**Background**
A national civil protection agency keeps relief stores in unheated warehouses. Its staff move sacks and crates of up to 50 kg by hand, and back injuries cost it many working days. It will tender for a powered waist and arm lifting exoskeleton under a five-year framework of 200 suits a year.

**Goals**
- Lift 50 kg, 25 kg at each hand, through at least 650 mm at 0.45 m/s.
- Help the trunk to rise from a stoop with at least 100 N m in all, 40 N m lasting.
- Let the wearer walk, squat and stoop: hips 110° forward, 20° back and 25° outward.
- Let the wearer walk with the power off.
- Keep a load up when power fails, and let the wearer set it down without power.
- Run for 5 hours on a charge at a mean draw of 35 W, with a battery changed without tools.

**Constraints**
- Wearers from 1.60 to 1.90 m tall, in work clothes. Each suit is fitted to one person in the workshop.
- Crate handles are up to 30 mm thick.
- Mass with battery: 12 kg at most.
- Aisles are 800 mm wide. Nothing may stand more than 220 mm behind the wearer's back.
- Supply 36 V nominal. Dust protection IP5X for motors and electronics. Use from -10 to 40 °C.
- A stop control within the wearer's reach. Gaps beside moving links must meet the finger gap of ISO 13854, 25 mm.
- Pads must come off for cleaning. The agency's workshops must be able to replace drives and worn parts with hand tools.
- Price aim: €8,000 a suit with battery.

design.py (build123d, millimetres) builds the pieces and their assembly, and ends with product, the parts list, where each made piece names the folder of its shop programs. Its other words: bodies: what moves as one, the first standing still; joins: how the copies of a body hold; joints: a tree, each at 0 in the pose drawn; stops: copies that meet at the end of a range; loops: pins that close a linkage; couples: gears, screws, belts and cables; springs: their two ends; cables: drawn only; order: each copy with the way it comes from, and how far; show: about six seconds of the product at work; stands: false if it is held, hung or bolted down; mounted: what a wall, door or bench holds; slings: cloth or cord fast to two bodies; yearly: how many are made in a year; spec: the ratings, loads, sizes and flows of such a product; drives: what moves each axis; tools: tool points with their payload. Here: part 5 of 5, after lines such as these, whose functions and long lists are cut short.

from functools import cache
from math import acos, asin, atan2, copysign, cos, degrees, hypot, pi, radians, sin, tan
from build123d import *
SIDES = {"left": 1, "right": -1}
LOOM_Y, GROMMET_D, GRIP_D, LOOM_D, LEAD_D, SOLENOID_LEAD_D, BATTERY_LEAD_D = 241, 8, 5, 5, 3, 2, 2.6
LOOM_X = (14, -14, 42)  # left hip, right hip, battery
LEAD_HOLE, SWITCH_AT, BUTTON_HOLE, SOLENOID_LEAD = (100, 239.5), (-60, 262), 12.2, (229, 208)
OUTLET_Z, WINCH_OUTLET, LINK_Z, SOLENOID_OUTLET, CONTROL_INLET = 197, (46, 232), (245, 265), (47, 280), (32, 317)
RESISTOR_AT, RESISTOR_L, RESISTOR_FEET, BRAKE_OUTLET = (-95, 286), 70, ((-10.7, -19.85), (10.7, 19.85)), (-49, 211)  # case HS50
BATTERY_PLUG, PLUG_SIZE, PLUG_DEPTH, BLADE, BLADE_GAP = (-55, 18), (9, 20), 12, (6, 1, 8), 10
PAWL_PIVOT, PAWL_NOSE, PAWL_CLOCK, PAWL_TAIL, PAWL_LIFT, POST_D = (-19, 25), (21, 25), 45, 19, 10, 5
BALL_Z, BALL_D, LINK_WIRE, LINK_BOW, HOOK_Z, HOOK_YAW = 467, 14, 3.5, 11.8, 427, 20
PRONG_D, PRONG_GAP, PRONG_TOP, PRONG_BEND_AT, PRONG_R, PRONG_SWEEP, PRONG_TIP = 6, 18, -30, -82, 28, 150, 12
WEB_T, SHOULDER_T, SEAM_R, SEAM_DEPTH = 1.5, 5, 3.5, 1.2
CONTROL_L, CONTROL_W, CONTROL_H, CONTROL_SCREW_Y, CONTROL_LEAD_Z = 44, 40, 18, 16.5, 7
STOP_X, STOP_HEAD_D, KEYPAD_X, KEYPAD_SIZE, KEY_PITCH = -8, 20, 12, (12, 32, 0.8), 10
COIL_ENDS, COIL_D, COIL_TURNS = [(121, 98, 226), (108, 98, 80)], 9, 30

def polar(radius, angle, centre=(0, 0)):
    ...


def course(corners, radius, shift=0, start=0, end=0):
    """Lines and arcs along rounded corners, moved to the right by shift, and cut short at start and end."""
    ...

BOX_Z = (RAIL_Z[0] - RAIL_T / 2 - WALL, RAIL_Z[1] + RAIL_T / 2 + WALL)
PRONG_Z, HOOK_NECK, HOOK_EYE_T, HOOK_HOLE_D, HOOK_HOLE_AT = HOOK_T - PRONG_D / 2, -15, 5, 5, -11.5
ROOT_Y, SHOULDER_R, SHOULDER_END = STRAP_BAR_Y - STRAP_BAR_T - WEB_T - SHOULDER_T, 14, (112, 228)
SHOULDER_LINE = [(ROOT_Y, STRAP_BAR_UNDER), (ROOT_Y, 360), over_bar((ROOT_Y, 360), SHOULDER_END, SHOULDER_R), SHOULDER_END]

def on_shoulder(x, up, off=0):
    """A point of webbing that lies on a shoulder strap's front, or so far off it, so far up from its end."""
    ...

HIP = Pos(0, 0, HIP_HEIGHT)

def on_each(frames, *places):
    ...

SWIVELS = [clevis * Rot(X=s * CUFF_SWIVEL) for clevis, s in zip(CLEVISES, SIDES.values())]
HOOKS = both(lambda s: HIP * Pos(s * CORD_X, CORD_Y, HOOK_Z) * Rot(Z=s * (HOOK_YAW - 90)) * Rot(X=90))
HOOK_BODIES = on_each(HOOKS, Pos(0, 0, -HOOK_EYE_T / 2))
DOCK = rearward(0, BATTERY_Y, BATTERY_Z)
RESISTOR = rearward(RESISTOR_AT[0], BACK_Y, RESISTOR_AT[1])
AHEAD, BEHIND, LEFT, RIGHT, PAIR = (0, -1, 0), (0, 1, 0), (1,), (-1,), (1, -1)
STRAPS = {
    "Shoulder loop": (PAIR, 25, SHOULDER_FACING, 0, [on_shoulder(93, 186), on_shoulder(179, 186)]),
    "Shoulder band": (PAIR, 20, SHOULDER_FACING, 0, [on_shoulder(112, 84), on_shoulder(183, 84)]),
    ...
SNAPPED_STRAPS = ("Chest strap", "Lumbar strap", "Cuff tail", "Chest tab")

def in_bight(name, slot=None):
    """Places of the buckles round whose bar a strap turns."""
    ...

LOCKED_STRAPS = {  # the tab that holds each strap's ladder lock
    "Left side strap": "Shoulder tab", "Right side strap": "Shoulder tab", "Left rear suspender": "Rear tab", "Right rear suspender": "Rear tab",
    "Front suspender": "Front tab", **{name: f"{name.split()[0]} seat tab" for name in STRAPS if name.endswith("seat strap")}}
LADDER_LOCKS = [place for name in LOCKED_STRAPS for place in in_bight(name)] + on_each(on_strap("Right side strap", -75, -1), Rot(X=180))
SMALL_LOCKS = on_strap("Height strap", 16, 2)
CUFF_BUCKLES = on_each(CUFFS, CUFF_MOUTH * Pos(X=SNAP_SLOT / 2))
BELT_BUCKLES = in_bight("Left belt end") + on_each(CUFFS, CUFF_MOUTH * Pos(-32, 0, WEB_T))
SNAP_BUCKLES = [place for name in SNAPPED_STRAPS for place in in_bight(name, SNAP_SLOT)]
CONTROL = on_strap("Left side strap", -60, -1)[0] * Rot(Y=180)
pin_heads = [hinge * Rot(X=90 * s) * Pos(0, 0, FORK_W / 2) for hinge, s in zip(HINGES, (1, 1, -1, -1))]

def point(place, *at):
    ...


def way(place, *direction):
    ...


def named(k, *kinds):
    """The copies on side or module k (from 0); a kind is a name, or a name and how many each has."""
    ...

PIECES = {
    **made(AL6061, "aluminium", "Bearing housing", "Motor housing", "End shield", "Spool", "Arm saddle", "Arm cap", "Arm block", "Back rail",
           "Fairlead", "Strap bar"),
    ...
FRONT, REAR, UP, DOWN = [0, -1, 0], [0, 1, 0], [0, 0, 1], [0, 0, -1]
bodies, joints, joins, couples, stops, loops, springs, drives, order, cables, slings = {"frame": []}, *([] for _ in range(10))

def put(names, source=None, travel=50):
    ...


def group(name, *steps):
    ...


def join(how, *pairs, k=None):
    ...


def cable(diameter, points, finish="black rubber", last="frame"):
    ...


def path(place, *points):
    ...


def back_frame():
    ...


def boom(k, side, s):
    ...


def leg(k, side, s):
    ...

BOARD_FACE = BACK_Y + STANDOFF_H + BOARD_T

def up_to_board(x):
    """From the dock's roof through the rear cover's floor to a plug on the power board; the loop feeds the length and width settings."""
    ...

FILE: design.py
def covers():
    grommets = named(0, ("Grommet", 6))
    rear = group("rear cover", put("Rear cover-1"), put([*grommets[:3], "Cord grip-1"], FRONT, 35), put("Power switch-1", UP, 25),
                 put("Button nut-1", DOWN, 20))
    dock = group("dock", put("Battery dock-1"), put(grommets[3:], FRONT, 35), put("Dock plug-1", FRONT), put(named(0, ("Plug screw", 2)), FRONT))
    battery = group("battery", put("Battery case-1"), put("Battery socket-1", REAR, 100), put(named(0, ("Socket screw", 2)), REAR, 100),
                    put("Cell pack-1", REAR, 100), put("Battery lid-1", REAR), put("Vent patch-1", REAR))
    order.extend([put(rear, REAR, 150), put(named(0, ("Cover screw", 3)), DOWN, 20), put(named(1, ("Cover screw", 3)), UP, 20),
                  put(dock, REAR), put(named(0, ("Dock screw", 4)), FRONT), put(battery, REAR)])
    x, y = BATTERY_PLUG
    for pole, finish in ((-1, "red plastic"), (1, "black plastic")):
        blade, beside = y + pole * BLADE_GAP / 2, pole * BATTERY_LEAD_D / 2
        cable(BATTERY_LEAD_D, path(DOCK, (x, blade, -PLUG_DEPTH), (x + 1, blade, -18), (x + 9 - 2 * beside, blade + 4, -20))
              + path(HIP, *up_to_board(LOOM_X[2] + beside)), finish)
        cable(BATTERY_LEAD_D, path(DOCK, (x, blade, PLUG_DEPTH), (x, blade - 1, 20 + 3 * pole), (x, 5, 27 + 4 * pole), (x, -4, 27 + 4 * pole)), finish)
        end, (across, up) = pole * RESISTOR_L / 2, BRAKE_OUTLET
        cable(2, path(RESISTOR, (0, end, 8), (-3, end + 2 * pole, 11), (-15, end - 8, 18))
              + path(HIP, (across - 9, BOARD_FACE + 14, up + 4 + 3 * pole), (across, BOARD_FACE + 10, up + 2 * pole), (across, BOARD_FACE, up + 2 * pole)), finish)
    cable(2.5, path(HIP, (0, BOARD_FACE, LINK_Z[0]), (0, BOARD_FACE + 8, LINK_Z[0]), (0, BOARD_FACE + 18, sum(LINK_Z) / 2),
                    (0, BOARD_FACE + 8, LINK_Z[1]), (0, BOARD_FACE, LINK_Z[1])), "grey plastic")
    x, z = CONTROL_INLET
    for shift in (-1, 1):
        cable(1.4, path(HIP * Pos(shift, shift), (-x, BOARD_FACE - shift, z), (-x, BOARD_FACE + 12, z), (-x, 270, z - 25), (-x - 8, 300, z - 35),
                        (SWITCH_AT[0], 290, z - 25), (*SWITCH_AT, z - 2), (*SWITCH_AT, BOX_Z[1] - 12)))
    over = course(SHOULDER_LINE, SHOULDER_R, SHOULDER_T + 2 * WEB_T + 1.6)
    on_top = [(across, (over[n] @ share).X, (over[n] @ share).Y) for across, n, share in (
        (118, 2, 0.6), (130, 2, 0.9), (134, 3, 0), (136, 3, 0.5), (138, 3, 1), (139, 4, 0.05))]
    on_top += [on_shoulder(*place) for place in ((138, 160, 4), (136, 111, 10), (132, 84, 7), (128, 44, 3))]
    top, bottom = (Vector(end) for end in COIL_ENDS)
    coil = [top + (bottom - top) * (n / COIL_TURNS / 4) + Vector(polar(COIL_D / 2, 90 * n)) for n in range(4 * COIL_TURNS)]
    cable(LEAD_D, path(HIP, (x, BOARD_FACE, z), (x, BOARD_FACE + 8, z), (x + 14, LEAD_HOLE[1], z), (LEAD_HOLE[0] - 16, LEAD_HOLE[1], z),
                    (*LEAD_HOLE, BOX_Z[1] - 9), (*LEAD_HOLE, BOX_Z[1]), (*LEAD_HOLE, BOX_Z[1] + 8), *on_top,
                    *coil, (122, 96, 72), (156, 74, 104))
          + path(CONTROL, *((u, 0, CONTROL_LEAD_Z) for u in (CONTROL_L / 2 + 14, CONTROL_L / 2, STOP_X + 6))))
    cable(0.5, path(CONTROL, (KEYPAD_X, 0, CONTROL_H), (KEYPAD_X, 0, CONTROL_LEAD_Z + LEAD_D / 2)))


def harness():
    def sewn(*names):  # webbing and sleeves are threaded; panels, covers and shoulder straps are laid on limp
        order.extend({"put": [name], "in_place": "threaded"} for name in names)

    def buckles(kind, places):
        order.extend(put(named(n, kind), way(place, 0, 0, 1), 8) for n, place in enumerate(places))

    def pair(name):
        return named(0, (name, 2))

    sewn("Left shoulder strap-1", "Right shoulder strap-1")
    order.extend([*(put(named(k, "Strap bar"), [s, 0, 0], 110) for k, s in enumerate(PAIR)), put(named(0, ("Strap screw", 4)), FRONT, 20)])
    for pad, cover, seat in (("Lumbar pad-1", "Lumbar cover-1", "Lumbar plate-1"), ("Bolster-1", "Bolster cover-1", "Back plate-1")):
        join("glue", (cover, pad))
        join("glue", (pad, seat))  # hook-and-loop tape, which peels off to bare the screws behind it
        order.append(put(group(f"covered {pad}", put(pad), put(cover, FRONT)), FRONT, 30))
    order.append(put(pair("Waffle pad"), FRONT, 30))
    order.extend(put(f"{side.title()} shoulder pad-1", [s, 0, 0], 150) for side, s in SIDES.items())
    order.append({"put": ["Display stand-1"], "path": [[0, 0, -250], [0, -500, 0]]})
    join("glue", *((pad, "Back plate-1") for pad in pair("Waffle pad") + pair("Waffle edging")), ("Seat pad-1", "Seat panel-1"))  # hook-and-loop tape
    for k, (side, s) in enumerate(SIDES.items()):
        title, inward = side.title(), [-s, 0, 0]
        shoulder, suspender, *lapped = (
            f"{title} {name}-1" for name in ("shoulder strap", "rear suspender", "belt end", "side strap", "upper seat strap", "lower seat strap"))
        panel, ear, *trim = named(k, "Belt panel", "Belt ear", "Shoulder binding", "Shoulder loop", "Shoulder band")
        belt = group(f"{side} belt", put(named(k, "Belt stiffener")), put(panel, inward), put(named(k, ("Belt rivet", 6)), inward, 15))
        order.extend([put(belt, inward), *(put(named(k, kind), inward) for kind in (("Belt washer", 3), ("Belt screw", 3), "Hip pad"))])
        join("glue", ("Hip pad", "Belt panel"), k=k)  # hook-and-loop tape
        join("glue", (f"{title} shoulder pad-1", shoulder))  # hook-and-loop tape
        join("sew", *((one, shoulder) for one in (*trim, *named(k, "Shoulder tab"))))
        join("sew", *((one, panel) for one in (*lapped, ear)), (*named(k, "Front tab"), ear))
        join("sew", (*named(k, "Rear tab"), "Seat panel-1"), (*named(k, "Height strap"), "Lumbar cover-1"), (suspender, *named(k, "Cuff strap")))
        join("sew", ("Front suspender", "Cuff pad"), k=k)
        sewn(*trim, ear, *named(k, "Waffle edging", "Height strap", ("Band sleeve", 2), "Cuff cover", "Cuff patch"))
        order.append(put(named(k, "Cuff pad"), way(SWIVELS[k], 0, 0, -1), 130))
    sewn("Seat panel-1")
    order.append(put("Seat pad-1", FRONT, 20))
    join("sew", ("Chest strap-1", "Right shoulder strap-1"), ("Chest tab-1", "Left shoulder strap-1"), ("Lumbar strap-1", "Lumbar cover-1"))
    for kind, places in (("Ladder lock", on_each(LADDER_LOCKS[:2], Rot(X=180)) + LADDER_LOCKS[2:]), ("Small ladder lock", SMALL_LOCKS),
                         ("Belt buckle", BELT_BUCKLES), ("Belt hook", in_bight("Right belt end")), ("Snap buckle", SNAP_BUCKLES), ("Cuff buckle", CUFF_BUCKLES)):
        buckles(kind, places)
    locks, seat_tabs = named(0, ("Ladder lock", len(LADDER_LOCKS))), [tab for k in range(2) for tab in named(k, "Left seat tab", "Right seat tab")]
    tabs = [*pair("Shoulder tab"), *pair("Rear tab"), *pair("Front tab"), *seat_tabs]
    straps, snapped = (named(0, *((name, len(STRAPS[name][0])) for name in names)) for names in (LOCKED_STRAPS, SNAPPED_STRAPS))
    sewn(*tabs, *straps, "Left belt end-1", "Right belt end-1", *pair("Cuff strap"), *snapped)
    # A strap is wound round its buckle's bar, where its pull locks it, and slides when the buckle is tipped
    join("tie", *zip(straps, locks), ("Left belt end-1", "Belt buckle-1"), ("Right belt end-1", "Belt hook-1"))
    join("sew", *((one, "Seat panel-1") for one in seat_tabs))
    # Each of these buckles is sewn into a loop round its bar
    join("sew", *zip(locks, tabs), ("Snap buckle-1", "Chest strap-1"), ("Snap buckle-2", "Lumbar strap-1"), ("Snap buckle-5", "Chest tab-1"))
    # The sliders, which carry no load, are drawn on their straps and not woven in
    join("sew", (locks[-1], "Right side strap-1"), *zip(pair("Small ladder lock"), pair("Height strap")))
    face, back = way(CONTROL, 0, 0, 1), way(CONTROL, 0, 0, -1)
    control = group("hand control", put("Control case-1"), put("Stop button-1", face), put("Button nut-2", back),
                    put("Keypad-1", face), put("Cord grip-2", way(CONTROL, 1, 0, 0), 15))
    order.extend([put(control, face, 20), put("Control back-1", back, 20), put(pair("Control screw"), back, 20)])
    join("sew", ("Control back-1", "Left side strap-1"))
    join("glue", ("Keypad-1", "Control case-1"))
    for k, side in enumerate(SIDES):
        tips = way(HOOKS[k], 0, 0, 1)
        hook = group(f"{side} hand hook", put(named(k, "Hook body")), *(put(named(k, kind), tips, 20) for kind in ("Hook prongs", "Hook cover", ("Hook screw", 2))),
                     {**put(named(k, "Carabiner"), UP), "turn": {"at": point(HOOKS[k], 0, LINK_BOW, 0), "axis": way(HOOKS[k], -1, 0, 0), "angle": 137}},
                     put(named(k, "Carabiner gate"), way(HOOKS[k], 1, 0, 0), 20))
        order.extend([put(named(k, "Stop ball"), DOWN), put(hook, FRONT)])
    join("rests", *((f"{side.title()} shoulder pad-1", "Display stand-1") for side in SIDES))


back_frame()
for build in (boom, leg):
    for index, (label, sign) in enumerate(SIDES.items()):
        build(index, label, sign)
covers()
harness()


def both_sides(**moves):
    return {f"{side} {joint.replace('_', ' ')}": value for side in SIDES for joint, value in moves.items()}


product = {
    "name": "Powered waist and arm lifting exoskeleton",
    "yearly": 200,
    "pieces": PIECES,
    "bodies": bodies, "joins": joins, "joints": joints, "stops": stops, "loops": loops, "couples": couples,
    "springs": springs, "slings": slings, "drives": drives,
    "tools": [{"on": f"Hook prongs-{k + 1}", "at": point(place, PRONG_GAP / 2, PRONG_BEND_AT - PRONG_R, PRONG_Z + PRONG_R), "payload_kg": 25}
              for k, place in enumerate(HOOK_BODIES)],
    # Rails: battery 36 V, 30 A lasting and 50 A for a second, by the dock's plug to the power board and its 30 A fuse. From there:
    #   drive rail 36 V, 22 A with all four drives at their rating, behind the switch that the stop button opens;
    #   one loom (rail and return on an XT30 plug, CAN on a small plug, at both ends) to each driver: 16 A peak a hip, 9 A a winch;
    #   logic feed 36 V, 0.5 A, by the link cable to the main board, which makes 3.3 V, 0.2 A when the power switch is on.
    # Each motor: three phase leads and its thermistor lead to its driver. Rotor encoder: a chip under the driver.
    # Output encoder: a lead along the module to the driver. Pawl solenoids: a pulsed output each on the main board.
    # Hand control: eight cores in the coiled cord. Its keys raise and lower the hooks and set the hips' help; a lamp and a buzzer warn.
    # A winch takes up its load before its pawl is lifted, and stands still before the pawl is set.
    # Stop button: the controller brakes the winches; half a second later a timer breaks the return of the rail's switch and both solenoids.
    # What the battery can't take back in lowering, the power board's chopper spends in the brake resistor.
    # The motors feed the chopper themselves, so a load that is freed by a pawl's lever sinks at 0.8 m/s with the power off.
    "cables": cables,
    "order": order,  # every machine screw without a lock nut goes in with thread lock, or has a nylon patch if it makes a setting or holds plastics
    "show": [
        {"move": {"left hip": 25, "right hip": -25}, "seconds": 0.7},
        {"move": {"left hip": -25, "right hip": 25}, "seconds": 0.9},
        {"move": both_sides(hip=0, pawl=PAWL_LIFT), "seconds": 0.5},
        {"move": both_sides(hip=50, winch=1000), "seconds": 1.8},
        {"move": both_sides(hip=0, winch=0), "seconds": 1.8},
        {"move": both_sides(pawl=0), "seconds": 0.3}],
    "stands": False, "mounted": ["Display stand-1"],
    "spec": {"grams": 11000, "volts": 36, "watts": 35, "run_hours": 5, "ip": 50, "use": "worn", "celsius": [-10, 40],
             "loads": [{"on": f"Hook prongs-{k + 1}", "newtons": 245, "way": DOWN} for k in range(2)]},
}
